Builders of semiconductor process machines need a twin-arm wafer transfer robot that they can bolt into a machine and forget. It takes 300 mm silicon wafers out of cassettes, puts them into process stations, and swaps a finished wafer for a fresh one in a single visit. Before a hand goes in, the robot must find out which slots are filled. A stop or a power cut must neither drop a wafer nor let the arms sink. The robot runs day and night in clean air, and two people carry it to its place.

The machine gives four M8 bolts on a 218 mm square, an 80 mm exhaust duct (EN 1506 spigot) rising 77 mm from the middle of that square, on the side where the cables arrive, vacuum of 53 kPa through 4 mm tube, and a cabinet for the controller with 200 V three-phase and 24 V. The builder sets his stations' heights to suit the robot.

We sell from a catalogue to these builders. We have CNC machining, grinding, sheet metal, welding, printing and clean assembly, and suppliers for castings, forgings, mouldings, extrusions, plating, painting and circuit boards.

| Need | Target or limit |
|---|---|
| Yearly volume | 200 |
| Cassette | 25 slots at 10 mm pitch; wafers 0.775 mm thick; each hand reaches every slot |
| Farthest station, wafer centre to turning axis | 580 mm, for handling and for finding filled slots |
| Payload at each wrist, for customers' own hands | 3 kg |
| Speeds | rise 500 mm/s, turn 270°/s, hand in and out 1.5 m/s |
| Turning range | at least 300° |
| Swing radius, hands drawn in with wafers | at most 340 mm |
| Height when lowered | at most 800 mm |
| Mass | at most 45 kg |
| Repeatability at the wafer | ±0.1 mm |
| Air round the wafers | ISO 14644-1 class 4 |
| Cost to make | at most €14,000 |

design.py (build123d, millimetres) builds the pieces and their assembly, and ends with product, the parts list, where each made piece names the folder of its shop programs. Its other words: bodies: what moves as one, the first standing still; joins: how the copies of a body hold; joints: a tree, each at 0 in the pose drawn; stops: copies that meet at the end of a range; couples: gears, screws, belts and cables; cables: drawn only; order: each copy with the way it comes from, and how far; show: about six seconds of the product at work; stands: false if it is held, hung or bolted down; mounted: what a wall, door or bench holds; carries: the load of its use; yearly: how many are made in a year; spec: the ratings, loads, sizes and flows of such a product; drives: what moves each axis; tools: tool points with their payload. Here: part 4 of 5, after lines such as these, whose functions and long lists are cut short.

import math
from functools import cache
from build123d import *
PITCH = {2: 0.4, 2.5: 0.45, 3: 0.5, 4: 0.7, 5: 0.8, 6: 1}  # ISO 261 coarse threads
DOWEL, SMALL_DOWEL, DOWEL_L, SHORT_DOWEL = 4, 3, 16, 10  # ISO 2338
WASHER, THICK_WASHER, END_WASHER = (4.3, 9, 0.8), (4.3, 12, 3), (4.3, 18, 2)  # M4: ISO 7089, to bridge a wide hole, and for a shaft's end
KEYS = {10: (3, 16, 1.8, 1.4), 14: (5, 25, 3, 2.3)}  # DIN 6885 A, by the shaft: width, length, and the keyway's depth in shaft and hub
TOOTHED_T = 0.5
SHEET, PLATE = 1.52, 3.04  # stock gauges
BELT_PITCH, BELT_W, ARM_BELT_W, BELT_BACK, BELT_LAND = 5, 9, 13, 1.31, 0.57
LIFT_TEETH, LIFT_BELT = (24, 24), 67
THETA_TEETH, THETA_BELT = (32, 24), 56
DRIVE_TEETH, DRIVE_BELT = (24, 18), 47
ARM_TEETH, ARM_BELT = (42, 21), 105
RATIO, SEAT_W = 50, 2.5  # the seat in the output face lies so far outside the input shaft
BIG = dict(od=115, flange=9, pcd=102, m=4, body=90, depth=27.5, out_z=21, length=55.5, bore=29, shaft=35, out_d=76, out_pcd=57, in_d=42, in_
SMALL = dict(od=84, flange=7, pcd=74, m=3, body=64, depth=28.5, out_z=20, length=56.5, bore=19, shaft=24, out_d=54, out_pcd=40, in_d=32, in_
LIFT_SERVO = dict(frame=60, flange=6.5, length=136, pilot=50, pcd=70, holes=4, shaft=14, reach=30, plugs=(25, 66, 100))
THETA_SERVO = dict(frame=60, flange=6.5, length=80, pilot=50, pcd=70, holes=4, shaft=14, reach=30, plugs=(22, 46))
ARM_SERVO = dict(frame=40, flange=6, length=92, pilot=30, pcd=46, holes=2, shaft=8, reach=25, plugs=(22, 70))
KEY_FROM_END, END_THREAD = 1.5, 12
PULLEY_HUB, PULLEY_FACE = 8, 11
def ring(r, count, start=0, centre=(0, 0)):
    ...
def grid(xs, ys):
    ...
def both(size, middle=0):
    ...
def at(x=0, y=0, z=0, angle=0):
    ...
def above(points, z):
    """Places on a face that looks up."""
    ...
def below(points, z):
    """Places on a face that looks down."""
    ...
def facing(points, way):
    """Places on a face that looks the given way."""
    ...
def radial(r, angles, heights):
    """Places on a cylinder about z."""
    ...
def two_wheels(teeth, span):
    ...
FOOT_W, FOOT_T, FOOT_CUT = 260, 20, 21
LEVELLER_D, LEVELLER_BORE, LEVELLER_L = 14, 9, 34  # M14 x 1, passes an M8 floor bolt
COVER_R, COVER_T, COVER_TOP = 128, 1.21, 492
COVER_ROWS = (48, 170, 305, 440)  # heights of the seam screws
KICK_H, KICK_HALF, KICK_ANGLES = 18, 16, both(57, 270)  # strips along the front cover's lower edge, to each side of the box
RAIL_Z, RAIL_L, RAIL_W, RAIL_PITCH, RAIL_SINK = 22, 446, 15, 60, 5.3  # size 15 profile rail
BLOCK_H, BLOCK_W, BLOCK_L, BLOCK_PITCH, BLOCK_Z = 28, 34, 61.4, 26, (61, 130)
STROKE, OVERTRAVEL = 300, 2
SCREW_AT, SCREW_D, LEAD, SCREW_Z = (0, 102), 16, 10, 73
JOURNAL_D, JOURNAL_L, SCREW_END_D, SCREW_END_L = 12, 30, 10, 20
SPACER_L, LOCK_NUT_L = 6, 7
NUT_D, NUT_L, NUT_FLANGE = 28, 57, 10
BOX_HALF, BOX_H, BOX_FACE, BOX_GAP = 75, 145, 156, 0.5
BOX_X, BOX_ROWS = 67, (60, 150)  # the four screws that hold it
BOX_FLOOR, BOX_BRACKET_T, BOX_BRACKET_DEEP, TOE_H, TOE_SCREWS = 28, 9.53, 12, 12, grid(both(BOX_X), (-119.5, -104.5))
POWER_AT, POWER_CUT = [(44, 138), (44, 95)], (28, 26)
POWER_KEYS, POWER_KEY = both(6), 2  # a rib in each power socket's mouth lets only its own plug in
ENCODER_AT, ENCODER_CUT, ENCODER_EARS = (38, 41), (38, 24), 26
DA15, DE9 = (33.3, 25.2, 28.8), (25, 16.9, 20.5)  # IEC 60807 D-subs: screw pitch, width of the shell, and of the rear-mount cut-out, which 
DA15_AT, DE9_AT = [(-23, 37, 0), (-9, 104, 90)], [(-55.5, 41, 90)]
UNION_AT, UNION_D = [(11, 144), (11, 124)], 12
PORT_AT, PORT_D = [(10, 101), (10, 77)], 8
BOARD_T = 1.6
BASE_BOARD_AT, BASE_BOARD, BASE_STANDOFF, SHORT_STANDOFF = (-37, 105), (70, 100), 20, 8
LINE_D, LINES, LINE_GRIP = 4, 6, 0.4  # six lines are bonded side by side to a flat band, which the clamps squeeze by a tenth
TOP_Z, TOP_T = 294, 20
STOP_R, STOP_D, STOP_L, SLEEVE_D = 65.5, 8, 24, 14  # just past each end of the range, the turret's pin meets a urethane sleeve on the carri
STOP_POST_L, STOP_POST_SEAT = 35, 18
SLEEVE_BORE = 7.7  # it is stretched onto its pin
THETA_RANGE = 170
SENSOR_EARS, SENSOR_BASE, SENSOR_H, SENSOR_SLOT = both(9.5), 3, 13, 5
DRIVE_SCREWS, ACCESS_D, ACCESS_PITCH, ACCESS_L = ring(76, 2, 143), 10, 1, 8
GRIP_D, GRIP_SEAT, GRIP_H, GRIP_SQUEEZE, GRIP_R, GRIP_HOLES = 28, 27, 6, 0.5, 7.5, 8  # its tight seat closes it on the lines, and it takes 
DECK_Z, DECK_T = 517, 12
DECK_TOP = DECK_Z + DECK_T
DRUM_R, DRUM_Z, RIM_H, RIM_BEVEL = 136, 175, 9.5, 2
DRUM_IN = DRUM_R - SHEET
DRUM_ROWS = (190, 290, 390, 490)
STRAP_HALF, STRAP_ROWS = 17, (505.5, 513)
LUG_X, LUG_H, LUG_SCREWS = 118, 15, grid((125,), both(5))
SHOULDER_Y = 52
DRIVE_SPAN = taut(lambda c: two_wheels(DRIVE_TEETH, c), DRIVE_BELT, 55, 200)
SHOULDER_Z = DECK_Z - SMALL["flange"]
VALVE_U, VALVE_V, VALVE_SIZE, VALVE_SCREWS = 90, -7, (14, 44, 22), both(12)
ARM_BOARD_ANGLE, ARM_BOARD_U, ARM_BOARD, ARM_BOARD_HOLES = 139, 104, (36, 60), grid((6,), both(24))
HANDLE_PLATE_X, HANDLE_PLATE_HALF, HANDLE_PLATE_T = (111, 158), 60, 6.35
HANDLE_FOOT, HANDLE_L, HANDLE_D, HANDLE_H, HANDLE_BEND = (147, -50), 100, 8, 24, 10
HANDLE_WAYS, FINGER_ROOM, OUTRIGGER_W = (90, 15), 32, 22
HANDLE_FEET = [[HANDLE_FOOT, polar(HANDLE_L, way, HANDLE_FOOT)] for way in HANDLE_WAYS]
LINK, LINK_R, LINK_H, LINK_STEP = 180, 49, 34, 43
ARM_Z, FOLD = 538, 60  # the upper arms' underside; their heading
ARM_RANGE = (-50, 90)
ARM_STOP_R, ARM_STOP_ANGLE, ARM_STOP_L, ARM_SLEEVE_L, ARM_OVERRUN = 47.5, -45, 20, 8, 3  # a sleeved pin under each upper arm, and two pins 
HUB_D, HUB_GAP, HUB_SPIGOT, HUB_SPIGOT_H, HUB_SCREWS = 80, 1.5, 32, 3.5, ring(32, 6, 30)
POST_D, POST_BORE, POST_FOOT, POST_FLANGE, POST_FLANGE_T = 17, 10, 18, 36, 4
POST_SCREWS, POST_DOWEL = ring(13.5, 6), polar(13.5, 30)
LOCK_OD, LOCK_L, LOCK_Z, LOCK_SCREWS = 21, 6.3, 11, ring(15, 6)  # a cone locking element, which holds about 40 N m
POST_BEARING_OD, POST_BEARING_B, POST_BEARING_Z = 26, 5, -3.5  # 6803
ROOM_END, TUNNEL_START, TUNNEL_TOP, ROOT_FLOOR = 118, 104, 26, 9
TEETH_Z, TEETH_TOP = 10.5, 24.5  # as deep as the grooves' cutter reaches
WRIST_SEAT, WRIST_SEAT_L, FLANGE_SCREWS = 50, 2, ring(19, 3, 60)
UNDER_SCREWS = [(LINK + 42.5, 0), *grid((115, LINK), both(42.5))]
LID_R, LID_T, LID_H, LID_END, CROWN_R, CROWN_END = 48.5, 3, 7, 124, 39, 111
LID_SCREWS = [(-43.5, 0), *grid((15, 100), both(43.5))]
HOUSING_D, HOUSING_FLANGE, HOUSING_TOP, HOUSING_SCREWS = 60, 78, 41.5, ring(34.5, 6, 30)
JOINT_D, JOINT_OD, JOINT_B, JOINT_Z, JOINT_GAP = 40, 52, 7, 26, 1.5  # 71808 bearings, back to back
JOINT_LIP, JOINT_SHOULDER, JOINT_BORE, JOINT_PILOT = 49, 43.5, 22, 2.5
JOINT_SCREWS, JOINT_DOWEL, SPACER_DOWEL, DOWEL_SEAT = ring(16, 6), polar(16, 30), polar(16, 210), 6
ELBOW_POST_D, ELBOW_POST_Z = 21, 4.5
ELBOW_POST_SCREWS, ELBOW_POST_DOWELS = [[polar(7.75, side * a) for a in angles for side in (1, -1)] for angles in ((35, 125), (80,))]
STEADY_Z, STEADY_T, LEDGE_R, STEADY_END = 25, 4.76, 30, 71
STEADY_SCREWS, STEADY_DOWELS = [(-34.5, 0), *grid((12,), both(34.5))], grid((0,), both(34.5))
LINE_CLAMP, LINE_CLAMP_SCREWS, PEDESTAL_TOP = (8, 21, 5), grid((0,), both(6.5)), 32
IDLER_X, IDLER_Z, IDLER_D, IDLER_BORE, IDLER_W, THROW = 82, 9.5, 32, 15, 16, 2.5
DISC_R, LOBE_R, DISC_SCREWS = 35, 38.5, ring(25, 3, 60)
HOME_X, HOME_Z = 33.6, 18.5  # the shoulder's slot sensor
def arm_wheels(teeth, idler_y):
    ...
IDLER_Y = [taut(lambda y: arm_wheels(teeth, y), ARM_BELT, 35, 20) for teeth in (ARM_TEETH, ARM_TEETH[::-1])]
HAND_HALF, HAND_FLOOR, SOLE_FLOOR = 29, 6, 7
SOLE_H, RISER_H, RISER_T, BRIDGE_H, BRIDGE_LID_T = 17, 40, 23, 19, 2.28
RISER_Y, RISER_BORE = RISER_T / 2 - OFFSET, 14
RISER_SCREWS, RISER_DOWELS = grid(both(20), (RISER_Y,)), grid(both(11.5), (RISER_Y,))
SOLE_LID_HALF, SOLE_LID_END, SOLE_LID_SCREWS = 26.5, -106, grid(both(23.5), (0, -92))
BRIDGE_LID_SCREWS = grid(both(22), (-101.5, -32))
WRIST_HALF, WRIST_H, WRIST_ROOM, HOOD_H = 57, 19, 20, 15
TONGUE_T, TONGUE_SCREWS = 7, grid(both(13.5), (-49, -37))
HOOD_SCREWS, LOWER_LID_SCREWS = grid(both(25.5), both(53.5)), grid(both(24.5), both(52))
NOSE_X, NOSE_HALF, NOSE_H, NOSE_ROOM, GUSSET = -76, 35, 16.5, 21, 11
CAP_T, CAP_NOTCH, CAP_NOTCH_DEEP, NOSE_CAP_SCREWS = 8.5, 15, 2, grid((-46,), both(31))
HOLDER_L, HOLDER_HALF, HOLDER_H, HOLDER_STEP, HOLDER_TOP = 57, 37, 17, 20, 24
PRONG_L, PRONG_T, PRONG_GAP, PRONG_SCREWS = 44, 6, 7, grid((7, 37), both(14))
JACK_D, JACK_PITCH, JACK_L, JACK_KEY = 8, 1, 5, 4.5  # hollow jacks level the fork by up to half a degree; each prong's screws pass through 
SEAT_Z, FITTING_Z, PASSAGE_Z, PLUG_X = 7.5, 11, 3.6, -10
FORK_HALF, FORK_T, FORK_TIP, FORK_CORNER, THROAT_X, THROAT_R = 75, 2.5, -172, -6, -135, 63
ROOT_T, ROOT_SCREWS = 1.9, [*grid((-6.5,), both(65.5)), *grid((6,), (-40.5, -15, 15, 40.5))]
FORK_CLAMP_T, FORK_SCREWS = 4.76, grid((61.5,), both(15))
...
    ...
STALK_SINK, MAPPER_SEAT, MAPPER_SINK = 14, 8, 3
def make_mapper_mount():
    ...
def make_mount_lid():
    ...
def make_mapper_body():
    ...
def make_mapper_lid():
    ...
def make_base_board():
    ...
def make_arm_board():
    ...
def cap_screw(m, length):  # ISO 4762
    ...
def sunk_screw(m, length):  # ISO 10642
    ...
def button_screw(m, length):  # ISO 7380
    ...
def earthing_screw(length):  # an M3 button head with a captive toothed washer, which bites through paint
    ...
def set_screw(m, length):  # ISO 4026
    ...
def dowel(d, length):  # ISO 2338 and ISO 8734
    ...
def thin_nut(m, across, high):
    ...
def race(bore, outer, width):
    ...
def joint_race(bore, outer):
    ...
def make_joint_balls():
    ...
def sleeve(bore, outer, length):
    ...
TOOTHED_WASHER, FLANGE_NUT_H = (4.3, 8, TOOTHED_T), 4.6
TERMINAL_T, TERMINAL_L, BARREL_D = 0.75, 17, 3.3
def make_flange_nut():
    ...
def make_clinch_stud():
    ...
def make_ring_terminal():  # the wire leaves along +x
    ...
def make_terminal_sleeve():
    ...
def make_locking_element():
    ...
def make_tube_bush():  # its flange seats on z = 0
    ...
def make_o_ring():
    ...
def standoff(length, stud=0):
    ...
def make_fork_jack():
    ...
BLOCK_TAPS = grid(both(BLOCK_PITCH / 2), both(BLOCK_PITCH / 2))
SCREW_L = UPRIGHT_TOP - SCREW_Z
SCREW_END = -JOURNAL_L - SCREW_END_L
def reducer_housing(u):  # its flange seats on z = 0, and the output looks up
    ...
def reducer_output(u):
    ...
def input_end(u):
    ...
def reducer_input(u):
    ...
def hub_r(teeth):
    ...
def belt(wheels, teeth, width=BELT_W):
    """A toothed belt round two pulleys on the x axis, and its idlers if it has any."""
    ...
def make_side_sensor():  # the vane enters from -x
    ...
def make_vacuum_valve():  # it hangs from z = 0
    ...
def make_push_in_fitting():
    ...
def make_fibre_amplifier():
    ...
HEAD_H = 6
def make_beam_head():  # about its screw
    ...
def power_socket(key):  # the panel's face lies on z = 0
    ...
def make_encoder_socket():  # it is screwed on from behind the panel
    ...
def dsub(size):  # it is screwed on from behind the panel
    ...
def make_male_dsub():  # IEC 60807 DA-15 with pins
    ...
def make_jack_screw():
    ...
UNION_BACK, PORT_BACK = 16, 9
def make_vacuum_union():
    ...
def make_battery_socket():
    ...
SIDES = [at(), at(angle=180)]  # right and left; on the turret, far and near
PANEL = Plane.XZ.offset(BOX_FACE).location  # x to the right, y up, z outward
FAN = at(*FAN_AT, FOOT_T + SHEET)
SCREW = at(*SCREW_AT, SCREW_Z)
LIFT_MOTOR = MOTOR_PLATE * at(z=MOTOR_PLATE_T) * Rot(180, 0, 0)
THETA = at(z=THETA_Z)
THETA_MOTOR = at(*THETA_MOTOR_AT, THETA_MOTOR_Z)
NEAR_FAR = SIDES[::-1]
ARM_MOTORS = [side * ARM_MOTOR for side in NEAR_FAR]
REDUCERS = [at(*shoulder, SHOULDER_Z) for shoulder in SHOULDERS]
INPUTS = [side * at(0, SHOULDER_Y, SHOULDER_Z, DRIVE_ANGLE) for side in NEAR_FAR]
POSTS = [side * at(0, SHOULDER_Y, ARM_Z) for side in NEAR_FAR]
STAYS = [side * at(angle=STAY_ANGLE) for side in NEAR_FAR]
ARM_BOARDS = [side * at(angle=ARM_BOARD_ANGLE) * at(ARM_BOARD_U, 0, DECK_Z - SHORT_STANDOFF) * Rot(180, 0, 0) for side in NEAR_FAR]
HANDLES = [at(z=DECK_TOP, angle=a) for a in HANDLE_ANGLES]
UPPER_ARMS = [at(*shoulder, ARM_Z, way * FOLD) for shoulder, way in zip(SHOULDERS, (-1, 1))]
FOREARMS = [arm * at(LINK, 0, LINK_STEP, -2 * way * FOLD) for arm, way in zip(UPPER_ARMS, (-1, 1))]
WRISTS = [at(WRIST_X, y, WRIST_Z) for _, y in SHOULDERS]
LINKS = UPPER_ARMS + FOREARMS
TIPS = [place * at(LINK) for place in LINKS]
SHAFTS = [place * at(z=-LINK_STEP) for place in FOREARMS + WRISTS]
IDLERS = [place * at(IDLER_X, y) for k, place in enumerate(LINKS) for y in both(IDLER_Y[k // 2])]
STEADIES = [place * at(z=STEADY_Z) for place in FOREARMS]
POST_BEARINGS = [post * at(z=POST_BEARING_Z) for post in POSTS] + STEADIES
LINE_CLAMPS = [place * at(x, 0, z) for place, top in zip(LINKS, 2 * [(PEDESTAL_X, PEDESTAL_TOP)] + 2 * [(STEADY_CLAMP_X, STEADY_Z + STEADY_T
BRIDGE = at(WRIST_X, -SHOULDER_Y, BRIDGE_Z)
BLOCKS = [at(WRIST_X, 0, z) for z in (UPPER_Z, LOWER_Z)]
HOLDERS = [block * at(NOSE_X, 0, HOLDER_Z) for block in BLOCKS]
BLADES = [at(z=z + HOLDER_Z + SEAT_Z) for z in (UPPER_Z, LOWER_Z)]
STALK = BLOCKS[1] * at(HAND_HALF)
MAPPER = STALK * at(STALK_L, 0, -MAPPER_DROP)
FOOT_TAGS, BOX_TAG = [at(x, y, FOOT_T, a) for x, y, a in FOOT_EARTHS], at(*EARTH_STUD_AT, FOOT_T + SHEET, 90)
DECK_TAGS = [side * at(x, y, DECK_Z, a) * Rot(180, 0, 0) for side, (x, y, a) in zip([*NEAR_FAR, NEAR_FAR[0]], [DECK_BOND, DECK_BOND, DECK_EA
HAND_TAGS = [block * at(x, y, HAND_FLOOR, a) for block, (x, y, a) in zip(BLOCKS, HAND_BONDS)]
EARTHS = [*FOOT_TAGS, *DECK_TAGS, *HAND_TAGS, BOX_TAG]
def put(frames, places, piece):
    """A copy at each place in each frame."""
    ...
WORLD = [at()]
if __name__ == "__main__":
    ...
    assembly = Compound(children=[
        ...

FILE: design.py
        *put(WORLD, above(DECK_STOPS, DECK_Z), dowel(STOP_D, ARM_STOP_L)),  # Deck stop
        *put(REDUCERS, WORLD, reducer_housing(SMALL)),  # Arm reducer housing
        *put(UPPER_ARMS, [at(z=SHOULDER_Z - ARM_Z)], reducer_output(SMALL)),  # Arm reducer output
        *put(INPUTS, WORLD, reducer_input(SMALL)),  # Arm reducer input
        *put(WORLD, below(REDUCER_HOLES, SHOULDER_Z), cap_screw(3, 12)),  # Arm reducer screw
        *put(INPUTS, [at(z=input_end(SMALL))], make_drive_pulley()),  # Drive pulley
        *put(INPUTS, below(ring(SMALL["in_pcd"] / 2, 6), input_end(SMALL) - INPUT_PULLEY_L), button_screw(3, 16)),  # Drive pulley screw
        *put(INPUTS, [at(z=input_end(SMALL) - INPUT_PULLEY_L + 1)], belt(two_wheels(DRIVE_TEETH, DRIVE_SPAN), DRIVE_BELT)),  # Drive belt
        *put(STAYS, [at(VALVE_U, VALVE_V, DECK_Z)], make_vacuum_valve()),  # Vacuum valve
        *put(WORLD, above(VALVE_HOLES, DECK_TOP - DECK_SINK), cap_screw(3, 12)),  # Valve screw
        *put(ARM_BOARDS, above(ARM_BOARD_HOLES, -SHORT_STANDOFF), standoff(SHORT_STANDOFF, 6)),  # Arm board standoff
        *put(ARM_BOARDS, WORLD, make_arm_board()),  # Arm board
        *put(ARM_BOARDS, above(ARM_BOARD_HOLES, BOARD_T), cap_screw(3, 6)),  # Arm board screw
        *put(SIDES, [at(z=DECK_Z)], make_drum_lug()),  # Drum lug
        *put(SIDES, above(LUG_SCREWS, DECK_TOP - DECK_SINK), cap_screw(3, 16)),  # Lug screw
        *put(SIDES, [at(z=DRUM_Z)], make_seam_strap()),  # Seam strap
        *put(SIDES, radial(DRUM_IN, (0,), STRAP_ROWS), sunk_screw(3, 10)),  # Strap screw
        *put(NEAR_FAR, [at(z=DRUM_Z)], make_drum_half()),  # Drum half
        *put(SIDES, radial(DRUM_R, both(DRUM_SEAM), DRUM_ROWS), earthing_screw(5)),  # Drum seam screw
        HANDLES[0] * make_near_handle_plate(),  # Near handle plate-1
        HANDLES[1] * make_far_handle_plate(),  # Far handle plate-1
        HANDLES[0] * at(*HANDLE_FOOT, HANDLE_PLATE_T, HANDLE_WAYS[0]) * make_near_handle(),  # Near handle-1
        HANDLES[1] * at(*HANDLE_FOOT, HANDLE_PLATE_T, HANDLE_WAYS[1]) * make_near_handle(),  # Far handle-1
        *[place * foot * make_handle_ferrule() for place, feet in zip(HANDLES, HANDLE_FEET) for foot in above(feet, HANDLE_PLATE_T)],  # Handle ferrule
        *[place * foot * sunk_screw(4, 12) for place, feet in zip(HANDLES, HANDLE_FEET) for foot in below(feet, 0)],  # Handle screw
        *put(WORLD, above(HANDLE_HOLES, DECK_TOP + HANDLE_PLATE_T), sunk_screw(5, 16)),  # Transport screw

        *put(UPPER_ARMS, WORLD, make_shoulder_hub()),  # Shoulder hub
        *put(UPPER_ARMS, above(ring(SMALL["out_pcd"] / 2, 12), -HUB_SINK), cap_screw(3, 8)),  # Hub screw
        *put(POST_BEARINGS, WORLD, race(19.9, POST_BEARING_OD, POST_BEARING_B)),  # Post bearing outer ring
        *put(POST_BEARINGS, WORLD, race(POST_D, 19.9, POST_BEARING_B)),  # Post bearing inner ring
        *put(POSTS, WORLD, make_shoulder_post()),  # Shoulder post
        *put(POSTS, above([POST_DOWEL], POST_LOW - POST_FLANGE_T), dowel(DOWEL, SHORT_DOWEL)),  # Post dowel
        *put(POSTS, below(POST_SCREWS, POST_LOW - POST_FLANGE_T), cap_screw(4, 12)),  # Post screw
        *put(UPPER_ARMS, WORLD, make_shoulder_pulley()),  # Shoulder pulley
        *put(UPPER_ARMS, [at(z=LOCK_Z)], make_locking_element()),  # Locking element
        *put(UPPER_ARMS, WORLD, make_pressure_ring()),  # Pressure ring
        *put(UPPER_ARMS, above(LOCK_SCREWS, PRESSURE_TOP), cap_screw(4, 16)),  # Pressure screw
        *put(UPPER_ARMS, [at(z=TEETH_TOP)], make_home_disc()),  # Home disc
        *put(UPPER_ARMS, above(DISC_SCREWS, TEETH_TOP + SHEET), button_screw(3, 6)),  # Disc screw
        *put(UPPER_ARMS, WORLD, make_upper_arm()),  # Upper arm
        *put(UPPER_ARMS, above(HUB_SCREWS, ROOT_FLOOR - ROOT_SINK), cap_screw(4, 12)),  # Upper arm screw
        *put(UPPER_ARMS, above([ARM_STOP_AT], 1 - ARM_SLEEVE_L), dowel(STOP_D, ARM_STOP_L)),  # Arm stop
        *put(UPPER_ARMS, above([ARM_STOP_AT], -ARM_SLEEVE_L), sleeve(SLEEVE_BORE, SLEEVE_D, ARM_SLEEVE_L)),  # Arm stop sleeve
        *put(UPPER_ARMS, [at(HOME_X, 0, HOME_Z)], make_side_sensor()),  # Home sensor
        *put(UPPER_ARMS, above(HOME_SCREWS, HOME_Z + SENSOR_BASE), cap_screw(3, 8)),  # Home sensor screw
        *put(FOREARMS, WORLD, make_forearm()),  # Forearm
        *put(FOREARMS, above(JOINT_SCREWS, ROOT_FLOOR - ROOT_SINK), cap_screw(4, 10)),  # Forearm screw
        *put(TIPS, WORLD, make_bearing_housing()),  # Bearing housing
        *put(TIPS, above(HOUSING_SCREWS, HOUSING_TOP - HOUSING_SINK), cap_screw(3, 12)),  # Housing screw
        *put(TIPS, [at(z=z) for z in JOINT_RINGS], joint_race(47.8, JOINT_OD)),  # Joint bearing outer ring
        *put(TIPS, [at(z=z) for z in JOINT_RINGS], joint_race(JOINT_D, 44.2)),  # Joint bearing inner ring
        *put(TIPS, [at(z=z) for z in JOINT_RINGS], make_joint_balls()),  # Joint bearing balls
        *put(SHAFTS, WORLD, make_joint_spacer()),  # Joint spacer
        *put(SHAFTS, WORLD, make_joint_collar()),  # Joint collar

        *put(SHAFTS[:2], WORLD, make_elbow_shaft()),  # Elbow shaft
        *put(SHAFTS[2:], WORLD, make_wrist_shaft()),  # Wrist shaft
        *put(SHAFTS[:2], WORLD, make_elbow_flange()),  # Elbow flange
        *put(SHAFTS[2:], WORLD, make_wrist_flange()),  # Wrist flange
        *put(SHAFTS[2:], below(FLANGE_SCREWS, FLANGE_Z), sunk_screw(3, 8)),  # Flange screw
        *put(WORLD, [shaft * at(*JOINT_DOWEL, SHAFT_TOP) for shaft in SHAFTS] + [BLOCKS[1] * at(0, SHOULDER_Y) * at(*SPACER_DOWEL, JOINT_PILOT)], at(z=-DOWEL_SEAT) * dowel(DOWEL, SHORT_DOWEL)),  # Joint dowel
        *put(TIPS[:2], WORLD, make_elbow_post()),  # Elbow post
        *put(TIPS[:2], below(ELBOW_POST_SCREWS, 0), sunk_screw(3, 16)),  # Elbow post screw
        *put(TIPS[:2], above(ELBOW_POST_DOWELS, ELBOW_POST_Z + DOWEL_SEAT - SHORT_DOWEL), dowel(SMALL_DOWEL, SHORT_DOWEL)),  # Elbow post dowel
        *put(STEADIES, WORLD, make_post_steady()),  # Post steady
        *put(STEADIES, above(STEADY_DOWELS, -DOWEL_SEAT), dowel(SMALL_DOWEL, SHORT_DOWEL)),  # Steady dowel
        *put(STEADIES, above(STEADY_SCREWS, STEADY_T), sunk_screw(3, 10)),  # Steady screw
        *[tip * at(z=POST_TOP, angle=90 * way) * make_line_grip() for tip, way in zip(TIPS, (-1, 1))],  # Line grip
        *put(LINE_CLAMPS, WORLD, make_line_clamp()),  # Line clamp
        *put(LINE_CLAMPS, above(LINE_CLAMP_SCREWS, LINE_CLAMP[2]), sunk_screw(2.5, 8)),  # Line clamp screw
        *put(UPPER_ARMS, WORLD, make_elbow_anchor()),  # Elbow anchor
        *put(FOREARMS, WORLD, make_wrist_cover()),  # Wrist cover
        *put(LINKS, below(UNDER_SCREWS, 0), sunk_screw(3, 8)),  # Under screw
        *put(UPPER_ARMS, [at(z=TEETH_Z + 0.5)], belt(arm_wheels(ARM_TEETH, IDLER_Y[0]), ARM_BELT, ARM_BELT_W)),  # Upper arm belt
        *put(FOREARMS, [at(z=TEETH_Z + 0.5)], belt(arm_wheels(ARM_TEETH[::-1], IDLER_Y[1]), ARM_BELT, ARM_BELT_W)),  # Forearm belt
        *put(IDLERS, WORLD, make_idler_eccentric()),  # Idler eccentric
        *put(IDLERS, [at(z=IDLER_Z)], race(IDLER_BORE, 21, IDLER_W)),  # Idler inner ring
        *put(IDLERS, [at(z=IDLER_Z)], race(21, IDLER_D, IDLER_W)),  # Idler roller
        *put(IDLERS, [at(-THROW, 0, ECCENTRIC_TOP)], cap_screw(5, 25)),  # Tensioner screw
        *put(LINKS, [at(z=LINK_H)], make_link_lid()),  # Link lid
        *put(LINKS, above(LID_SCREWS, LINK_H + LID_T), sunk_screw(3, 8)),  # Lid screw

        WRISTS[0] * make_bracket_foot(),  # Bracket foot-1
        *put(WRISTS[:1], above(JOINT_SCREWS, SOLE_FLOOR), cap_screw(4, 12)),  # Bracket screw
        WRISTS[0] * at(z=SOLE_H - SHEET) * make_foot_lid(),  # Foot lid-1
        *put(WRISTS[:1], above(SOLE_LID_SCREWS, SOLE_H), button_screw(2.5, 6)),  # Foot lid screw
        WRISTS[0] * at(z=SOLE_H) * make_bracket_riser(),  # Bracket riser-1
        *put([WRISTS[0] * at(z=SOLE_H), BRIDGE], above(RISER_DOWELS, -DOWEL_L / 2), dowel(DOWEL, DOWEL_L)),  # Riser dowel
        *put(WORLD, [WRISTS[0] * p for p in below(RISER_SCREWS, RISER_SINK)] + [BRIDGE * p for p in above(RISER_SCREWS, BRIDGE_H - BRIDGE_SINK)], cap_screw(5, 20)),  # Riser screw
        BRIDGE * make_bracket_bridge(),  # Bracket bridge-1
        BRIDGE * below([(0, RISER_Y)], 1)[0] * make_tube_bush(),  # Tube bush-1
        BRIDGE * at(z=BRIDGE_H) * make_bridge_lid(),  # Bridge lid-1
        *put([BRIDGE], above(BRIDGE_LID_SCREWS, BRIDGE_H + BRIDGE_LID_T), sunk_screw(3, 8)),  # Bridge lid screw
        BLOCKS[0] * make_upper_wrist_block(),  # Upper wrist block-1
        *put(BLOCKS[:1], above(TONGUE_SCREWS, HAND_FLOOR + TONGUE_T), cap_screw(4, 12)),  # Tongue screw
        BLOCKS[0] * at(z=WRIST_H) * make_wrist_hood(),  # Wrist hood-1
        *put(BLOCKS[:1], above(HOOD_SCREWS, WRIST_H + HOOD_H - HOOD_SINK), cap_screw(2.5, 16)),  # Hood screw
        WRISTS[1] * make_wrist_spacer(),  # Wrist spacer-1
        BLOCKS[1] * make_lower_wrist_block(),  # Lower wrist block-1
        *put(BLOCKS[1:], above(FAR_SCREWS, HAND_FLOOR), cap_screw(4, 35)),  # Spacer screw
        BLOCKS[1] * at(z=WRIST_H) * make_lower_lid(),  # Lower lid-1
        *put(BLOCKS[1:], above(LOWER_LID_SCREWS, WRIST_H + SHEET), button_screw(2.5, 6)),  # Lower lid screw
        *put(BLOCKS, [at(z=NOSE_H)], make_nose_cap()),  # Nose cap
        *put(BLOCKS, above(NOSE_CAP_SCREWS, NOSE_H + CAP_T - NOSE_CAP_SINK), cap_screw(3, 10)),  # Nose cap screw
        *put(HOLDERS, WORLD, make_fork_holder()),  # Fork holder
        *put(HOLDERS, above(PRONG_SCREWS, PRONG_Z), make_fork_jack()),  # Fork jack
        *put(HOLDERS, above(PRONG_SCREWS, PRONG_Z + PRONG_T), sleeve(*THICK_WASHER)),  # Holder washer
        *put(HOLDERS, above(PRONG_SCREWS, PRONG_Z + PRONG_T + THICK_WASHER[2]), cap_screw(4, 14)),  # Holder screw
        *put(HOLDERS, [Location((0, 0, FITTING_Z), (0, 90, 90))], make_push_in_fitting()),  # Push-in fitting
        *put(HOLDERS, facing([(0, 0, PASSAGE_Z)], (1, 0, 0)), set_screw(5, 5)),  # Passage plug
        *put(HOLDERS, [at(PLUG_X, 0, HOLDER_TOP)], sunk_screw(3, 6)),  # Top plug
        *put(BLADES, [at(PORT_X, 0, -GLAND_DEEP / 2)], make_o_ring()),  # O-ring
        *put(BLADES, WORLD, make_fork_blade()),  # Fork blade
        *put(BLADES, [at(z=FORK_T - FOIL_T)], make_channel_cover()),  # Channel cover
        *put(BLADES, above(grid((PAD_X,), both(TINE_Y)), FORK_T), make_vacuum_pad()),  # Vacuum pad
        *put(BLADES, [at(z=FORK_T)], make_root_plate()),  # Root plate
        *put(BLADES, above(ROOT_SCREWS, FORK_T + ROOT_T), sunk_screw(2, 4)),  # Root screw
        *put(BLADES, [at(z=FORK_T + ROOT_T)], make_fork_clamp()),  # Fork clamp
        *put(BLADES, above(FORK_SCREWS, FORK_T + ROOT_T + FORK_CLAMP_T), sunk_screw(4, 16)),  # Fork screw
        BLOCKS[1] * at(*AMPLIFIER_AT, HAND_FLOOR) * make_fibre_amplifier(),  # Fibre amplifier-1
        *put(BLOCKS[1:], above(AMPLIFIER_HOLES, HAND_FLOOR + AMPLIFIER_SIZE[2] - 3.5), cap_screw(3, 10)),  # Amplifier screw
        STALK * make_mapper_mount(),  # Mapper mount-1
        *put([STALK], facing([(STALK_L - STALK_SINK, y, z) for y, z in STALK_SCREWS], (1, 0, 0)), cap_screw(4, 16)),  # Mount screw
        STALK * facing([(0, 0, FIBRE_Z)], (1, 0, 0))[0] * sleeve(FIBRE_SLEEVE - 2, FIBRE_SLEEVE, STALK_L),  # Fibre sleeve-1
        STALK * at(z=STALK_H) * make_mount_lid(),  # Mount lid-1
        *put([STALK], above(STALK_LID_SCREWS, STALK_H + SHEET), button_screw(2.5, 6)),  # Mount lid screw
        MAPPER * make_mapper_body(),  # Mapper body-1
        *put([STALK], facing([(STALK_L + MAPPER_SEAT, y, z) for y, z in STALK_TAPS], (1, 0, 0)), cap_screw(3, 16)),  # Mapper screw
        MAPPER * at(z=MAPPER_H) * make_mapper_lid(),  # Mapper lid-1
        *put([MAPPER], above(MAPPER_SCREWS, MAPPER_H + MAPPER_LID_H - MAPPER_SINK), cap_screw(2.5, 12)),  # Mapper lid screw
        *put([MAPPER], [at(HEAD_X, -HEAD_Y, MAPPER_H), at(HEAD_X, HEAD_Y, MAPPER_H + HEAD_H) * Rot(180, 0, 0)], make_beam_head()),  # Beam head
        *put([MAPPER], above(grid((HEAD_X,), both(HEAD_Y)), MAPPER_H + HEAD_H), button_screw(2.5, 10)),  # Head screw

        at(z=FOOT_T, angle=180) * make_front_cover(),  # Front cover-1
        at(z=FOOT_T) * make_rear_cover(),  # Rear cover-1
        *put(SIDES, [at(z=FOOT_T)], make_cover_strip()),  # Cover strip
        *put(WORLD, [at(z=FOOT_T, angle=a) for a in KICK_ANGLES], make_kick_strip()),  # Kick strip
        *put(SIDES, radial(COVER_R, COVER_COLUMNS, COVER_ROWS), earthing_screw(6)),  # Cover screw
        PANEL * at(0, FOOT_T + BOX_H / 2) * make_connector_box(),  # Connector box-1
        *put(WORLD, [Plane.YZ.offset(x - BOX_BRACKET_T / 2).location * at(BOX_INSIDE, FOOT_T) for x in both(BOX_X)], make_box_bracket()),  # Box bracket
        *put(WORLD, above(TOE_SCREWS, FOOT_T + TOE_H), cap_screw(4, 20)),  # Box bracket screw
        *put([PANEL], above(BOX_SCREWS + STANDOFF_SCREWS, 0), button_screw(3, 6)),  # Box screw
        *put(EARTHS, WORLD, sleeve(*TOOTHED_WASHER)),  # Earth washer
        *put(EARTHS, [at(z=TOOTHED_T)], make_ring_terminal()),  # Earth terminal
        *put(EARTHS, [at(z=TOOTHED_T)], make_terminal_sleeve()),  # Terminal sleeve
        *put(FOOT_TAGS + DECK_TAGS, [at(z=TOOTHED_T + TERMINAL_T)], cap_screw(4, 8)),  # Earth screw
        *put(HAND_TAGS, [at(z=TOOTHED_T + TERMINAL_T)], cap_screw(4, 6)),  # Bond screw
        BOX_TAG * at(z=-SHEET) * make_clinch_stud(),  # Earth stud-1
        BOX_TAG * at(z=TOOTHED_T + TERMINAL_T) * make_flange_nut(),  # Earth nut-1
        PANEL * at(*POWER_AT[0]) * power_socket(POWER_KEYS[0]),  # Power socket-1
        PANEL * at(*POWER_AT[1]) * power_socket(POWER_KEYS[1]),  # Lower power socket-1
        PANEL * at(*ENCODER_AT) * make_encoder_socket(),  # Encoder socket-1
        *put([PANEL], above(ENCODER_SCREWS, 0), cap_screw(3, 5)),  # Socket screw
        *put([PANEL], [at(x, z, 0, angle) for x, z, angle in DA15_AT[:1]], dsub(DA15)),  # D-sub 15
        *put([PANEL], [at(x, z, 0, angle) for x, z, angle in DA15_AT[1:]], make_male_dsub()),  # Male D-sub 15
        *put([PANEL], [at(x, z, 0, angle) for x, z, angle in DE9_AT], dsub(DE9)),  # D-sub 9
        *put([PANEL], above(JACK_SCREWS, 0), make_jack_screw()),  # Jack screw
        *put([PANEL], above(UNION_AT, 0), make_vacuum_union()),  # Vacuum union
        *put([PANEL], below(UNION_AT, -SHEET), thin_nut(UNION_D, 15, 2.5)),  # Union nut
        *put([PANEL], above(PORT_AT, 0), make_battery_socket()),  # Battery socket
        *put([PANEL], below(PORT_AT, -SHEET), thin_nut(PORT_D, 13, 4)),  # Socket nut
        *put([PANEL], below(STANDOFF_SCREWS, -SHEET), standoff(BASE_STANDOFF)),  # Base board standoff
        *put([PANEL], below(BOARD_SCREWS[:2], -SHEET - BOX_BRACKET_DEEP), standoff(SHORT_STANDOFF, 6)),  # Bracket standoff
        PANEL * below([BASE_BOARD_AT], -SHEET - BASE_STANDOFF)[0] * make_base_board(),  # Base board-1
        *put([PANEL], below(BOARD_SCREWS, -SHEET - BASE_STANDOFF - BOARD_T), button_screw(3, 6)),  # Base board screw
    ])


# ---------------------------------------------------------------- pieces
ALUMINIUM, STRONG, SHEET_ALUMINIUM, STAINLESS = "aluminium 6061-T6", "aluminium 7075-T6", "aluminium 5052-H32", "stainless steel 303"
WHITE, CLEAR, RED, GREEN, OCHRE, ORANGE = "#eeeeee paint", "anodised aluminium", "#c62f2f paint", "#b8f000 paint", "#b8900a paint", "#f09a1e paint"
HARD_RED = "#c62f2f hard anodised aluminium"
MADE = {
    (ALUMINIUM, WHITE): ["Foot", "Deck", "Near handle plate", "Far handle plate", "Shoulder hub", "Upper arm", "Forearm", "Link lid", "Elbow anchor", "Wrist cover", "Bearing housing", "Foot lid", "Bracket riser", "Bracket bridge", "Bridge lid", "Upper wrist block", "Wrist hood", "Wrist spacer", "Lower wrist block", "Lower lid", "Nose cap", "Fork clamp", "Mapper body", "Mapper lid"],
    (ALUMINIUM, CLEAR): ["Top ring", "Lift bracket", "Lift motor plate", "Box bracket", "Bearing cap", "Right carriage side", "Left carriage side", "Carriage back", "Nut bracket", "Carriage top", "Theta motor hanger", "Theta pulley", "Drive pulley", "Turret floor", "Turret barrel", "Drive plate", "Deck bracket", "Deck pillar", "Drum lug", "Shoulder pulley", "Home disc", "Post steady", "Joint collar", "Elbow flange", "Wrist flange"],
    (ALUMINIUM, RED): ["Mapper mount", "Mount lid"],
    (ALUMINIUM, HARD_RED): ["Fork blade", "Root plate"],
    (ALUMINIUM, GREEN): ["Fork holder"],
    (ALUMINIUM, OCHRE): ["Bracket foot"],
    (ALUMINIUM, ORANGE): ["Handle ferrule"],
    (STRONG, CLEAR): ["Elbow shaft", "Wrist shaft", "Elbow post", "Idler eccentric"],
    ("aluminium 6063-T6", CLEAR): ["Upright"],
    (SHEET_ALUMINIUM, WHITE): ["Front cover", "Rear cover", "Cover strip", "Kick strip", "Connector box", "Drum half"],
    (SHEET_ALUMINIUM, CLEAR): ["Cable mast", "Lift flag", "Seam strap", "Grip plate", "Fan guard"],
    (SHEET_ALUMINIUM, HARD_RED): ["Channel cover"],
    (STAINLESS, "stainless steel"): ["Screw spacer", "Joint spacer", "Pressure ring"],
    ("alloy steel 42CrMo4", "nickel"): ["Shoulder post"],
    ("stainless steel 304", ORANGE): ["Near handle"],
    ("stainless steel 304", "stainless steel"): ["Nut strap"],
    ("acetal (POM)", "black plastic"): ["Cable clamp", "Cable saddle", "Cable liner", "Line clamp", "Line grip"],
    ("rubber FKM", "black rubber"): ["Vacuum pad"],
    ("FR4", "green plastic"): ["Base board", "Arm board"],
}
SCREWS = {  # all that turn or shake with a drive are set in medium thread lock
    "ISO4762 M2.5x12": ["Mapper lid screw"], "ISO4762 M2.5x16": ["Hood screw"],
    "ISO4762 M3x5": ["Socket screw"], "ISO4762 M3x6": ["Arm board screw"], "ISO4762 M3x10": ["Cable clamp screw", "Nose cap screw", "Amplifier screw"], "ISO4762 M3x16": ["Lug screw", "Mapper screw"], "ISO4762 M3x35": ["Saddle screw"],
    "ISO4762 M3x8": ["Lift sensor screw", "Flag screw", "Theta sensor screw", "Hub screw", "Home sensor screw"],
    "ISO4762 M3x12": ["Arm reducer screw", "Valve screw", "Housing screw"],
    "ISO4762 M4x6": ["Bond screw"], "ISO4762 M4x8": ["Earth screw"], "ISO4762 M4x10": ["Bearing cap screw", "Block screw", "Forearm screw"], "ISO4762 M4x16": ["Turret screw", "Pressure screw", "Mount screw"],
    "ISO4762 M4x12": ["Mast screw", "Lift motor screw", "Motor plate screw", "Post screw", "Upper arm screw", "Bracket screw", "Tongue screw"], "ISO4762 M4x14": ["Holder screw"],
    "ISO4762 M4x20": ["Rail screw", "Theta reducer screw", "Theta motor screw", "Arm motor screw", "Box bracket screw"], "ISO4762 M4x35": ["Spacer screw"], "ISO4762 M4x50": ["Fan screw"],
    "ISO4762 M5x16": ["Nut bracket screw", "Pillar screw", "Deck screw"], "ISO4762 M5x25": ["Lift bracket screw", "Tensioner screw", "Drive plate screw"], "ISO4762 M5x90": ["Through screw"],
    "ISO4762 M5x20": ["Back screw", "Ball nut screw", "Carriage top screw", "Riser screw"], "ISO4762 M5x30": ["Hanger screw"],
    "ISO4762 M6x20": ["Ring screw"], "ISO4762 M6x25": ["Upright screw"],
    "ISO10642 M2x4": ["Root screw"], "ISO10642 M2.5x8": ["Line clamp screw"], "ISO10642 M3x6": ["Top plug"], "ISO10642 M3x8": ["Under screw", "Lid screw", "Bridge lid screw", "Flange screw"], "ISO10642 M3x10": ["Strap screw", "Steady screw"],
    "ISO10642 M3x16": ["Elbow post screw"], "ISO10642 M3x20": ["Barrel screw"], "ISO10642 M4x12": ["Handle screw"], "ISO10642 M4x16": ["Fork screw"], "ISO10642 M5x16": ["Transport screw"],
    "ISO7380 M2.5x6": ["Foot lid screw", "Lower lid screw", "Mount lid screw"], "ISO7380 M2.5x10": ["Head screw"],
    "ISO7380 M3x6": ["Disc screw", "Box screw", "Base board screw"], "ISO7380 M3x16": ["Theta pulley screw", "Drive pulley screw", "Liner screw"], "ISO7380 M4x12": ["End screw"],
    "ISO4026 M4x6": ["Pulley set screw"], "ISO4026 M5x5": ["Passage plug"],
    "ISO4035 M14x1": ["Levelling nut"], "ISO4035 M8x1": ["Socket nut"], "ISO7089 M4": ["Motor washer"],
}
STANDARD = {
    "ISO2338 4x16": ["Foot dowel", "Carriage dowel", "Barrel dowel", "Deck dowel", "Riser dowel"], "ISO2338 4x10": ["Post dowel", "Joint dowel"], "ISO2338 3x10": ["Elbow post dowel", "Steady dowel"], "ISO2338 3x20": ["Vane pin"], "STUD M4x10": ["Earth stud"], "ORING 4x1": ["O-ring"],
    "BEARING 6000": ["Top bearing outer ring", "Top bearing inner ring"], "BEARING 6803": ["Post bearing outer ring", "Post bearing inner ring"],
}


def thread(d, start, end, pitch=None, male=False):
    return {"male": male, "d": d, "pitch": pitch or PITCH[d], "from": list(start), "to": list(end)}


def taps(d, points, z0, z1):
    return [thread(d, (x, y, z0), (x, y, z1)) for x, y in points]


def bought(name, material, finish, grams, threads=(), **more):
    return {"bought": name, "material": material, "finish": finish, "grams": grams, "threads": list(threads), **more}


def reducer_pieces(title, name, u, grams):
    return {
        f"{title} reducer housing": bought(name, "alloy steel", "grey steel", grams[0]),
        f"{title} reducer output": bought(name, "bearing steel", "bright steel", grams[1], taps(u["m"], ring(u["out_pcd"] / 2, 12), u["out_z"], u["out_z"] - 1.5 * u["m"])),
        f"{title} reducer input": bought(name, "alloy steel", "bright steel", grams[2], taps(3, ring(u["in_pcd"] / 2, 6), input_end(u), input_end(u) + 4.5)),
    }


def servo_pieces(title, name, s, grams):
    end = taps(4, [(0, 0)], s["reach"], s["reach"] - END_THREAD) if s["shaft"] in KEYS else []
    return {f"{title} motor": bought(name, "aluminium", "black paint", grams[0]), f"{title} motor shaft": bought(name, "steel", "bright steel", grams[1], end)}


def pulley_piece(teeth, bore, grams):
    kind, start = ("with keyway", bore / 2 + KEYS[bore][3]) if bore in KEYS else ("one flange", bore / 2)
    return bought(f"timing pulley 5GT, {teeth} teeth, 9 mm belt, bore {bore}, {kind}", "aluminium 6061", "aluminium", grams, [thread(4, (start, 0, PULLEY_HUB / 2), (hub_r(teeth), 0, PULLEY_HUB / 2))])


def key_piece(shaft, grams):
    wide, long, *_ = KEYS[shaft]
    return bought(f"parallel key DIN6885 A {wide} x {wide} x {long}, steel C45", "steel C45", "bright steel", grams)


def belt_piece(teeth, width=BELT_W, make="rubber"):
    return bought(f"timing belt 5GT, {make}, 5 mm pitch, {width} wide, endless, {teeth * BELT_PITCH} long, {teeth} teeth", make.split(" with ")[0], "black rubber", round(0.02 * width * teeth, 1), flexible=True)


def stop_pin(length):
    return bought(f"hardened dowel pin {STOP_D} m6 x {length}, steel, ISO 8734", "hardened steel, 60 HRC", "ground steel", round(0.39 * length, 1))


def stop_sleeve(length):
    return bought(f"urethane tube {SLEEVE_BORE} x {SLEEVE_D}, 95 Shore A, cut {length} long", "polyurethane rubber", "black rubber", round(0.12 * length, 1))


def earthing_piece(length):
    return bought(f"button head screw M3 x {length} with captive toothed washer", "stainless steel", "blackened stainless steel", 0.6, [thread(3, (0, 0, 0), (0, 0, TOOTHED_T - length), male=True)])


RAIL_NAME = f"profile rail and carriages 15, standard, {RAIL_L} long, 11.4 kN"
SCREW_NAME = f"ball screw and nut 16 x 10, thread {SCREW_L} long, ends machined to order, 10.8 kN"
JOINT_NAME = "thin section bearing 71808, 40 x 52 x 7, angular, greased, matched for light preload, 4.9 kN"
THRUST_NAME = "angular contact ball bearing 7001, 12 x 28 x 8, sealed"
FAN_NAME = "axial fan 70 x 70 x 38, ribbed frame, 24 V 19 W, 140 m3/h, 650 Pa"
IDLER_NAME = "pair of deep groove ball bearings 16002, side by side, 15 x 32 x 16, sealed, 11 kN"
TERMINAL_NAME = "crimp ring terminal M4, red, 0.5-1.5 mm2"
POWER_SOCKETS = ("Power socket", "Lower power socket")
SIDE_SENSOR = bought("photoelectric slot sensor, side entry, 5 mm gap, 24 V, NPN, with lead", "pbt", "black plastic", 4)
PIECES = {
    **{name: {"folder": name.lower().replace(" ", "_"), "material": material, "finish": finish} for (material, finish), names in MADE.items() for name in names},
    "Far handle": {"folder": "near_handle", "material": "stainless steel 304", "finish": ORANGE},
    **{name: {"bought": size, "finish": "blackened stainless steel"} for size, names in SCREWS.items() for name in names},
    **{name: {"bought": size} for size, names in STANDARD.items() for name in names},
    **reducer_pieces("Theta", "strain wave reducer, hollow unit 25, 50 to 1, 39 N m, bore 29", BIG, (1428, 420, 200)),
    **reducer_pieces("Arm", "strain wave reducer, hollow unit 17, 50 to 1, 16 N m, bore 19", SMALL, (680, 200, 120)),
    **servo_pieces("Lift", "AC servo motor 400 W 200 V, 1.27 N m, 3000 rpm, with 24 V holding brake, absolute encoder and keyed shaft", LIFT_SERVO, (1645, 55)),
    **servo_pieces("Theta", "AC servo motor 200 W 200 V, 0.64 N m, 3000 rpm, with absolute encoder and keyed shaft", THETA_SERVO, (765, 55)),
    **servo_pieces("Arm", "AC servo motor 100 W 200 V, 0.32 N m, 3000 rpm, with absolute encoder", ARM_SERVO, (454, 16)),
    "Screw pulley": pulley_piece(LIFT_TEETH[0], SCREW_END_D, 41), "Motor pulley": pulley_piece(LIFT_TEETH[1], LIFT_SERVO["shaft"], 37), "Arm motor pulley": pulley_piece(DRIVE_TEETH[1], ARM_SERVO["shaft"], 22),
    "Screw key": key_piece(SCREW_END_D, 1.1), "Motor key": key_piece(LIFT_SERVO["shaft"], 4.7), "End washer": bought("shaft end washer M4, 18 x 2, steel", "steel", "zinc steel", 3.8),
    "Lift belt": belt_piece(LIFT_BELT), "Theta belt": belt_piece(THETA_BELT), "Drive belt": belt_piece(DRIVE_BELT),
    **dict.fromkeys(("Upper arm belt", "Forearm belt"), belt_piece(ARM_BELT, ARM_BELT_W, "polyurethane rubber with carbon cords")),
    "Rail": bought(RAIL_NAME, "bearing steel", "ground steel", 647),
    "Rail block": bought(RAIL_NAME, "bearing steel", "ground steel", 180, [thread(4, (x, BLOCK_H, z), (x, BLOCK_H - 5, z)) for x, z in BLOCK_TAPS]),
    "Ball screw": bought(SCREW_NAME, "bearing steel", "bright steel", 620, [thread(SCREW_D, (0, 0, 0), (0, 0, SCREW_L), LEAD, True), thread(JOURNAL_D, (0, 0, -JOURNAL_L), (0, 0, -20), 1, True), *taps(4, [(0, 0)], SCREW_END, SCREW_END + END_THREAD)]),
    "Ball nut": bought(SCREW_NAME, "bearing steel", "grey steel", 241, [thread(SCREW_D, (0, 0, NUT_FLANGE - NUT_L), (0, 0, NUT_FLANGE), LEAD)]),
    "Lock nut": bought("precision bearing lock nut M12x1, slotted", "steel", "blackened steel", 12, [thread(JOURNAL_D, (0, 0, 0), (0, 0, LOCK_NUT_L), 1)]),
    "Circlip": bought("shaft circlip DIN 471 10 x 1, groove 9.6 x 1.1", "spring steel", "blackened spring steel", 0.43),
    "Thrust bearing outer ring": bought(THRUST_NAME, "bearing steel", "ground steel", 15), "Thrust bearing inner ring": bought(THRUST_NAME, "bearing steel", "ground steel", 7),
    "Joint bearing outer ring": bought(JOINT_NAME, "bearing steel", "ground steel", 15.1), "Joint bearing inner ring": bought(JOINT_NAME, "bearing steel", "ground steel", 13.3),
    "Joint bearing balls": bought(JOINT_NAME, "steel balls in a brass cage", "brass", 3.5),
    "Idler inner ring": bought(IDLER_NAME, "bearing steel", "ground steel", 18), "Idler roller": bought(IDLER_NAME, "bearing steel", "ground steel", 32),
    "Locking element": bought(f"cone locking element {POST_D} x {LOCK_OD} x {LOCK_L}, slit, a clamp ring for shaft and hub", "spring steel", "bright steel", 5.6),

    "Fan frame": bought(FAN_NAME, "pbt, glass-filled", "black plastic", 90), "Fan rotor": bought(FAN_NAME, "pbt, glass-filled", "dark grey plastic", 80),
    "Levelling screw": bought("hollow levelling screw M14x1 x 34, bore 9", "stainless steel", "blackened stainless steel", 23, [thread(LEVELLER_D, (0, 0, 0), (0, 0, LEVELLER_L), 1, True)]),
    "Fork jack": bought(f"hollow levelling screw M{JACK_D}x{JACK_PITCH} x {JACK_L}, hexagon {JACK_KEY} through", "stainless steel", "blackened stainless steel", 1.2, [thread(JACK_D, (0, 0, 0), (0, 0, JACK_L), JACK_PITCH, True)]),
    "Holder washer": bought("thick hardened washer 4.3 x 12 x 3, steel C45", "steel C45", "blackened steel", 2.3),
    "Access plug": bought(f"taper screw plug DIN906 M{ACCESS_D}x{ACCESS_PITCH}, steel, hexagon socket 5", "steel", "zinc steel", 4, [thread(ACCESS_D, (0, 0, 0), (0, 0, -ACCESS_L), ACCESS_PITCH, True)]),
    "Buffer": bought("urethane stop buffer 15 x 25, 95 Shore A, one stud M4 x 8", "polyurethane rubber", "black rubber", 7, [thread(4, (0, 0, 0), (0, 0, -8), male=True)]),
    "Lift sensor": SIDE_SENSOR, "Home sensor": SIDE_SENSOR,
    "Theta sensor": bought("photoelectric slot sensor, top entry, 5 mm gap, 24 V, NPN, with lead", "pbt", "black plastic", 4),
    "Vacuum valve": bought("latching vacuum valve 3/2 with filter and pressure switch, 24 V 1 W, push-in ports for 4 and 3 mm tube", "pbt", "grey plastic", 48, taps(3, grid((0,), VALVE_SCREWS), 0, -6)),
    "Push-in fitting": bought("push-in pneumatic fitting M5, 3 mm tube, straight, 10 bar", "brass", "nickel", 7.7, [thread(5, (0, 0, 0), (0, 0, -4), male=True)]),
    "Fibre amplifier": bought("fibre optic sensor amplifier, 24 V, NPN", "pc", "black plastic", 14),
    "Beam head": bought("side view through-beam fibre head with lens", "stainless steel", "stainless steel", 4),
    **{name: bought(f"snap-in panel socket, 9 way, 250 V 10 A, coding {code}", "pa66", "#f09a1e plastic", 22) for name, code in zip(POWER_SOCKETS, "XY")},
    "Encoder socket": bought("panel socket, 24 way, screened, 30 V 3 A", "pa66", "#f09a1e plastic", 20, taps(3, grid(both(ENCODER_EARS), (0,)), -SHEET, -SHEET - 4)),
    **{f"D-sub {ways}": bought(f"D-sub panel socket, {ways} way, M3 inserts", "steel", "dark grey steel", ways, taps(3, grid(both(pitch / 2), (0,)), -SHEET, -SHEET - 4)) for ways, (pitch, *_) in ((15, DA15), (9, DE9))},
    "Male D-sub 15": bought("D-sub panel connector, 15 way, male, M3 inserts", "steel", "dark grey steel", 15, taps(3, grid(both(DA15[0] / 2), (0,)), -SHEET, -SHEET - 4)),
    "Jack screw": bought("D-sub jack post M3 x 5", "brass", "nickel", 0.8, [thread(3, (0, 0, 0), (0, 0, -5), male=True)]),
    "Vacuum union": bought("push-in bulkhead union M12x1, 4 mm tube", "brass", "dark grey steel", 17, [thread(UNION_D, (0, 0, 0), (0, 0, -UNION_BACK), 1, True)]),
    "Union nut": bought("hex lock nut M12x1, 15 across flats, 2.5 high", "brass", "nickel", 1.7, [thread(UNION_D, (0, 0, 0), (0, 0, 2.5), 1)]),
    "Battery socket": bought("panel socket, 2 way, M8x1 neck, for an encoder back-up battery", "pa66", "#f09a1e plastic", 2, [thread(PORT_D, (0, 0, 0), (0, 0, -PORT_BACK), 1, True)]),
    "Base board standoff": bought("brass board pillar M3 x 20, tapped through", "brass", "brass", 3.5, [thread(3, (0, 0, z), (0, 0, BASE_STANDOFF / 2)) for z in (0, BASE_STANDOFF)]),
    **dict.fromkeys(("Arm board standoff", "Bracket standoff"), bought("brass board pillar M3 x 8 with a 6 mm stud", "brass", "brass", 1.8, [thread(3, (0, 0, 0), (0, 0, -6), male=True), thread(3, (0, 0, SHORT_STANDOFF), (0, 0, SHORT_STANDOFF - 6))])),
    **dict.fromkeys(("Theta motor nut", "Earth nut"), bought("serrated flange nut M4, class 8, zinc plated", "steel, class 8", "zinc steel", 1.46, taps(4, [(0, 0)], 0, FLANGE_NUT_H))),
    "Earth terminal": bought(TERMINAL_NAME, "copper, tinned", "tin", 0.55), "Terminal sleeve": bought(TERMINAL_NAME, "pvc", "red plastic", 0.08),
    "Earth washer": bought("toothed lock washer DIN 6797 A 4.3", "spring steel", "zinc steel", 0.14), "Cover screw": earthing_piece(6), "Drum seam screw": earthing_piece(5),
    "Cable grip": bought(f"multi-hole cable gland insert {GRIP_D} x {GRIP_H + GRIP_SQUEEZE}, slit, for {GRIP_HOLES} lines of {LINE_D} mm and one of 2.4", "rubber NBR", "black rubber", 4),
    "Stop pin": stop_pin(STOP_L), "Stop post": stop_pin(STOP_POST_L), "Deck stop": stop_pin(ARM_STOP_L), "Arm stop": stop_pin(ARM_STOP_L),
    "Stop sleeve": stop_sleeve(STOP_POST_L - STOP_POST_SEAT), "Arm stop sleeve": stop_sleeve(ARM_SLEEVE_L),
    "Tube bush": bought("flanged plain bush 8 x 10 x 5.5, flange 15, plastic", "filled pa6 with solid lubricant", "dark grey plastic", 0.37),
    "Fibre sleeve": bought(f"PTFE sleeve 8 x 6, cut {STALK_L} long", "ptfe", "white plastic", 1.1),
}


# ---------------------------------------------------------------- bodies and joints
def each(name, count=1, k=0):
    """The names of the k-th set of so many copies."""
    return [f"{name}-{k * count + n + 1}" for n in range(count)]


def kit(k, *entries):
    """The k-th set of several pieces; each is a name, or a name and how many go to a set."""
    return [copy for entry in entries for copy in (each(entry, 1, k) if isinstance(entry, str) else each(*entry, k))]


def link_kit(k):
    return kit(k, "Bearing housing", ("Housing screw", 6), ("Joint bearing outer ring", 2), ("Joint bearing balls", 2), ("Under screw", 5), ("Idler eccentric", 2), ("Idler inner ring", 2), ("Tensioner screw", 2), ("Line clamp", 2), ("Line clamp screw", 4), "Link lid", ("Lid screw", 5))


def shaft_kit(k):
    return kit(k, ("Joint bearing inner ring", 2), "Joint spacer", "Joint collar", "Joint dowel")


def tag_kit(place):
    return kit(EARTHS.index(place), "Earth washer", "Earth terminal", "Terminal sleeve")


def fork_kit(k):
    return kit(k, "Nose cap", ("Nose cap screw", 2), "Fork holder", ("Fork jack", 4), ("Holder washer", 4), ("Holder screw", 4), "Push-in fitting", "Passage plug", "Top plug", "O-ring", "Fork blade", "Channel cover", ("Vacuum pad", 2), "Root plate", ("Root screw", 6), "Fork clamp", ("Fork screw", 2))


ARMS = ("near", "far")
HAND_PARTS = [
    kit(0, "Bracket foot", ("Bracket screw", 6), "Foot lid", ("Foot lid screw", 4), "Bracket riser", ("Riser dowel", 4), ("Riser screw", 4), "Bracket bridge", "Tube bush", "Bridge lid", ("Bridge lid screw", 4), "Upper wrist block", ("Tongue screw", 4), "Wrist hood", ("Hood screw", 4)),
    ["Joint dowel-5"] + kit(0, "Wrist spacer", "Lower wrist block", ("Spacer screw", 6), "Lower lid", ("Lower lid screw", 4), "Fibre amplifier", ("Amplifier screw", 2), "Mapper mount", ("Mount screw", 2), "Fibre sleeve", "Mount lid", ("Mount lid screw", 2), "Mapper body", ("Mapper screw", 2), "Mapper lid", ("Mapper lid screw", 4), ("Beam head", 2), ("Head screw", 2)),
]
BODIES = {
    "frame": ["Foot-1"],
    "fan": ["Fan rotor-1"],
    "lift screw": kit(0, "Ball screw", ("Thrust bearing inner ring", 2), "Screw spacer", "Lock nut", "Top bearing inner ring", "Circlip", "Screw key", "Screw pulley", "Pulley set screw", "End washer", "End screw"),
    "lift rotor": ["Lift motor shaft-1", "Motor key-1", "Motor pulley-1", "Pulley set screw-2", "End washer-2", "End screw-2"],
    "carriage": kit(0, ("Rail block", 4), "Right carriage side", "Left carriage side", ("Block screw", 16), "Lift flag", ("Flag screw", 2), "Carriage back", ("Back screw", 6), "Nut bracket", ("Nut bracket screw", 4), "Ball nut", ("Ball nut screw", 6), "Carriage top", ("Carriage dowel", 2), ("Carriage top screw", 6), "Theta reducer housing", ("Theta reducer screw", 12), "Theta motor hanger", ("Hanger screw", 4), "Theta motor", ("Theta motor screw", 4), ("Theta motor nut", 4), "Theta belt", "Stop post", "Stop sleeve", "Theta sensor", ("Theta sensor screw", 2), ("Cable clamp screw", 4)) + each("Cable clamp", 2, 1),
    "theta input": kit(0, "Theta reducer input", "Theta pulley", ("Theta pulley screw", 6)),
    "theta rotor": ["Theta motor shaft-1", "Motor key-2", "Motor pulley-2", "Pulley set screw-3"],
    "turret": kit(0, "Theta reducer output", "Turret floor", "Stop pin", "Vane pin", ("Turret screw", 12), "Turret barrel", ("Barrel screw", 6), ("Barrel dowel", 4), "Cable liner", "Cable grip", "Grip plate", ("Liner screw", 3), "Drive plate", ("Drive plate screw", 2), "Deck", ("Through screw", 2), ("Access plug", 2), ("Deck stop", 4)) + [
        copy for k, tag in enumerate(DECK_TAGS, len(FOOT_TAGS)) for copy in tag_kit(tag) + kit(k, "Earth screw")] + [
        copy for k in (0, 1) for copy in kit(k, "Deck bracket", ("Deck dowel", 2), "Deck pillar", ("Pillar screw", 2), ("Deck screw", 2), "Arm motor", ("Arm motor screw", 2), "Nut strap", "Arm reducer housing", ("Arm reducer screw", 12), "Drive belt", "Vacuum valve", ("Valve screw", 2), ("Arm board standoff", 2), "Arm board", ("Arm board screw", 2), "Drum lug", ("Lug screw", 2), "Seam strap", ("Strap screw", 2), "Drum half", ("Drum seam screw", 8), "Post bearing inner ring", "Shoulder post", "Post dowel", ("Post screw", 6), "Shoulder pulley", "Locking element", "Pressure ring", ("Pressure screw", 6), "Home disc", ("Disc screw", 3))],
    **{f"transport screw {n}": [f"Transport screw-{n}"] for n in (1, 2, 3, 4)},
    **{f"idler {n}": [roller] for n, roller in enumerate(each("Idler roller", len(IDLERS)), 1)},
}
for k, arm in enumerate(ARMS):
    BODIES |= {
        f"{arm} handle": kit(0, f"{arm.title()} handle plate", f"{arm.title()} handle") + kit(k, ("Handle ferrule", 2), ("Handle screw", 2)),
        f"{arm} rotor": kit(k, "Arm motor shaft", "Arm motor pulley") + kit(k + 3, "Pulley set screw"),
        f"{arm} input": kit(k, "Arm reducer input", "Drive pulley", ("Drive pulley screw", 6)),
        f"{arm} upper arm": link_kit(k) + kit(k, "Arm reducer output", "Shoulder hub", ("Hub screw", 12), "Post bearing outer ring", "Upper arm", ("Upper arm screw", 6), "Arm stop", "Arm stop sleeve", "Home sensor", ("Home sensor screw", 2), "Upper arm belt", "Elbow anchor", "Elbow post", ("Elbow post screw", 4), ("Elbow post dowel", 2), "Line grip") + kit(k + 2, "Post bearing inner ring"),
        f"{arm} forearm": link_kit(k + 2) + shaft_kit(k) + kit(k, "Elbow shaft", "Elbow flange", "Forearm", ("Forearm screw", 6), "Post steady", ("Steady dowel", 2), ("Steady screw", 3), "Forearm belt", "Wrist cover") + kit(k + 2, "Post bearing outer ring"),
        f"{arm} hand": shaft_kit(k + 2) + kit(k, "Wrist shaft", "Wrist flange", ("Flange screw", 3), "Bond screw") + tag_kit(HAND_TAGS[k]) + HAND_PARTS[k] + fork_kit(k),
    }


def spot(place, x=0, y=0, z=0):
    return [round(v, 3) for v in (place * Location((x, y, z))).position]


def heading(place, x=0, y=0, z=0):
    return [round(b - a, 4) for a, b in zip(place.position, (place * Location((x, y, z))).position)]


def hinge(name, on, moves, place, way=1, **more):
    return {"name": name, "type": "hinge", "on": on, "moves": moves, "at": spot(place), "axis": [0, 0, way], **more}


def spins(name, on, place):
    return hinge(name, on, name, place)


UNSCREWED, HANDLE_AWAY = 21 * 360, 200
UNPACKED = {f"{arm} handle": HANDLE_AWAY for arm in ARMS}
JOINTS = [
    # the controller uses 0 to STROKE; the rest is the way to the buffers
    {"name": "lift", "type": "slide", "on": "frame", "moves": "carriage", "at": [0, 0, TOP_Z], "axis": [0, 0, 1], "range": [-OVERTRAVEL, STROKE + OVERTRAVEL]},
    hinge("theta", "carriage", "turret", THETA, range=list(both(THETA_RANGE))),
    spins("fan", "frame", FAN),  # it runs on its own motor whenever the 24 V is on
    spins("lift screw", "frame", SCREW), spins("lift rotor", "frame", LIFT_MOTOR),
    spins("theta input", "carriage", THETA), spins("theta rotor", "carriage", THETA_MOTOR),
    # with the handles on, the shoulders may swing from folded to +30, where each forearm lies over its upper arm and both handles are open from above: so the robot is carried
    # beyond that the handles lie in the arms' sweep: they are unscrewed and taken off before work, and the screws go back in to close their holes
    *[{"name": f"transport screw {n + 1}", "type": "screw", "on": "turret", "moves": f"transport screw {n + 1}", "at": [*p, DECK_TOP], "axis": [0, 0, 1], "pitch": PITCH[5], "range": [0, UNSCREWED], "comes_out": True} for n, p in enumerate(HANDLE_HOLES)],
]
COUPLES = [
    {"follows": "lift screw", "drive": "lift", "ratio": -360 / LEAD, "between": ["Ball screw-1", "Ball nut-1"], "unit": True},
    {"follows": "lift rotor", "drive": "lift screw", "between": ["Motor pulley-1", "Screw pulley-1"], "belt": "Lift belt-1", "ratio": LIFT_TEETH[0] / LIFT_TEETH[1]},
    {"follows": "theta input", "drive": "theta", "ratio": -RATIO, "between": ["Theta reducer input-1", "Theta reducer output-1"], "unit": True},
    {"follows": "theta rotor", "drive": "theta input", "between": ["Motor pulley-2", "Theta pulley-1"], "belt": "Theta belt-1", "ratio": THETA_TEETH[0] / THETA_TEETH[1]},
]
for k, (arm, way) in enumerate(zip(ARMS, (-1, 1))):
    n = k + 1
    JOINTS += [
        hinge(f"{arm} shoulder", "turret", f"{arm} upper arm", UPPER_ARMS[k], way, range=list(ARM_RANGE), after=UNPACKED),
        hinge(f"{arm} elbow", f"{arm} upper arm", f"{arm} forearm", FOREARMS[k], way, range=[-2 * a for a in ARM_RANGE[::-1]]),
        hinge(f"{arm} wrist", f"{arm} forearm", f"{arm} hand", WRISTS[k], way, range=list(ARM_RANGE)),
        spins(f"{arm} input", "turret", INPUTS[k]), spins(f"{arm} rotor", "turret", ARM_MOTORS[k]),
        *[spins(f"idler {j + 1}", f"{arm} {body}", IDLERS[j]) for body, place in (("upper arm", k), ("forearm", k + 2)) for j in (2 * place, 2 * place + 1)],
        # a handle is bolted on, and lies loose only once its two screws are out
        {"name": f"{arm} handle", "type": "slide", "on": "turret", "moves": f"{arm} handle", "at": spot(HANDLES[k], HANDLE_FOOT[0]), "axis": heading(HANDLES[k], 1), "range": [0, HANDLE_AWAY], "loose": True, "after": {f"transport screw {2 * k + j}": UNSCREWED for j in (1, 2)}},
    ]
    COUPLES += [
        {"follows": f"{arm} input", "drive": f"{arm} shoulder", "ratio": -RATIO * way, "between": [f"Arm reducer input-{n}", f"Arm reducer output-{n}"], "unit": True},
        {"follows": f"{arm} rotor", "drive": f"{arm} input", "between": [f"Arm motor pulley-{n}", f"Drive pulley-{n}"], "belt": f"Drive belt-{n}", "ratio": DRIVE_TEETH[0] / DRIVE_TEETH[1]},
        # the second wheel of each pair doesn't turn with the joint named as its drive: it stands still on the body before,
        # and the link carries the belt round it, which reverses the turn: -42/21 and -21/42
        {"follows": f"{arm} elbow", "drive": f"{arm} shoulder", "between": [f"Elbow shaft-{n}", f"Shoulder pulley-{n}"], "belt": f"Upper arm belt-{n}", "ratio": -2},
        {"follows": f"{arm} wrist", "drive": f"{arm} elbow", "between": [f"Wrist shaft-{n}", f"Elbow post-{n}"], "belt": f"Forearm belt-{n}", "ratio": -0.5},
    ]
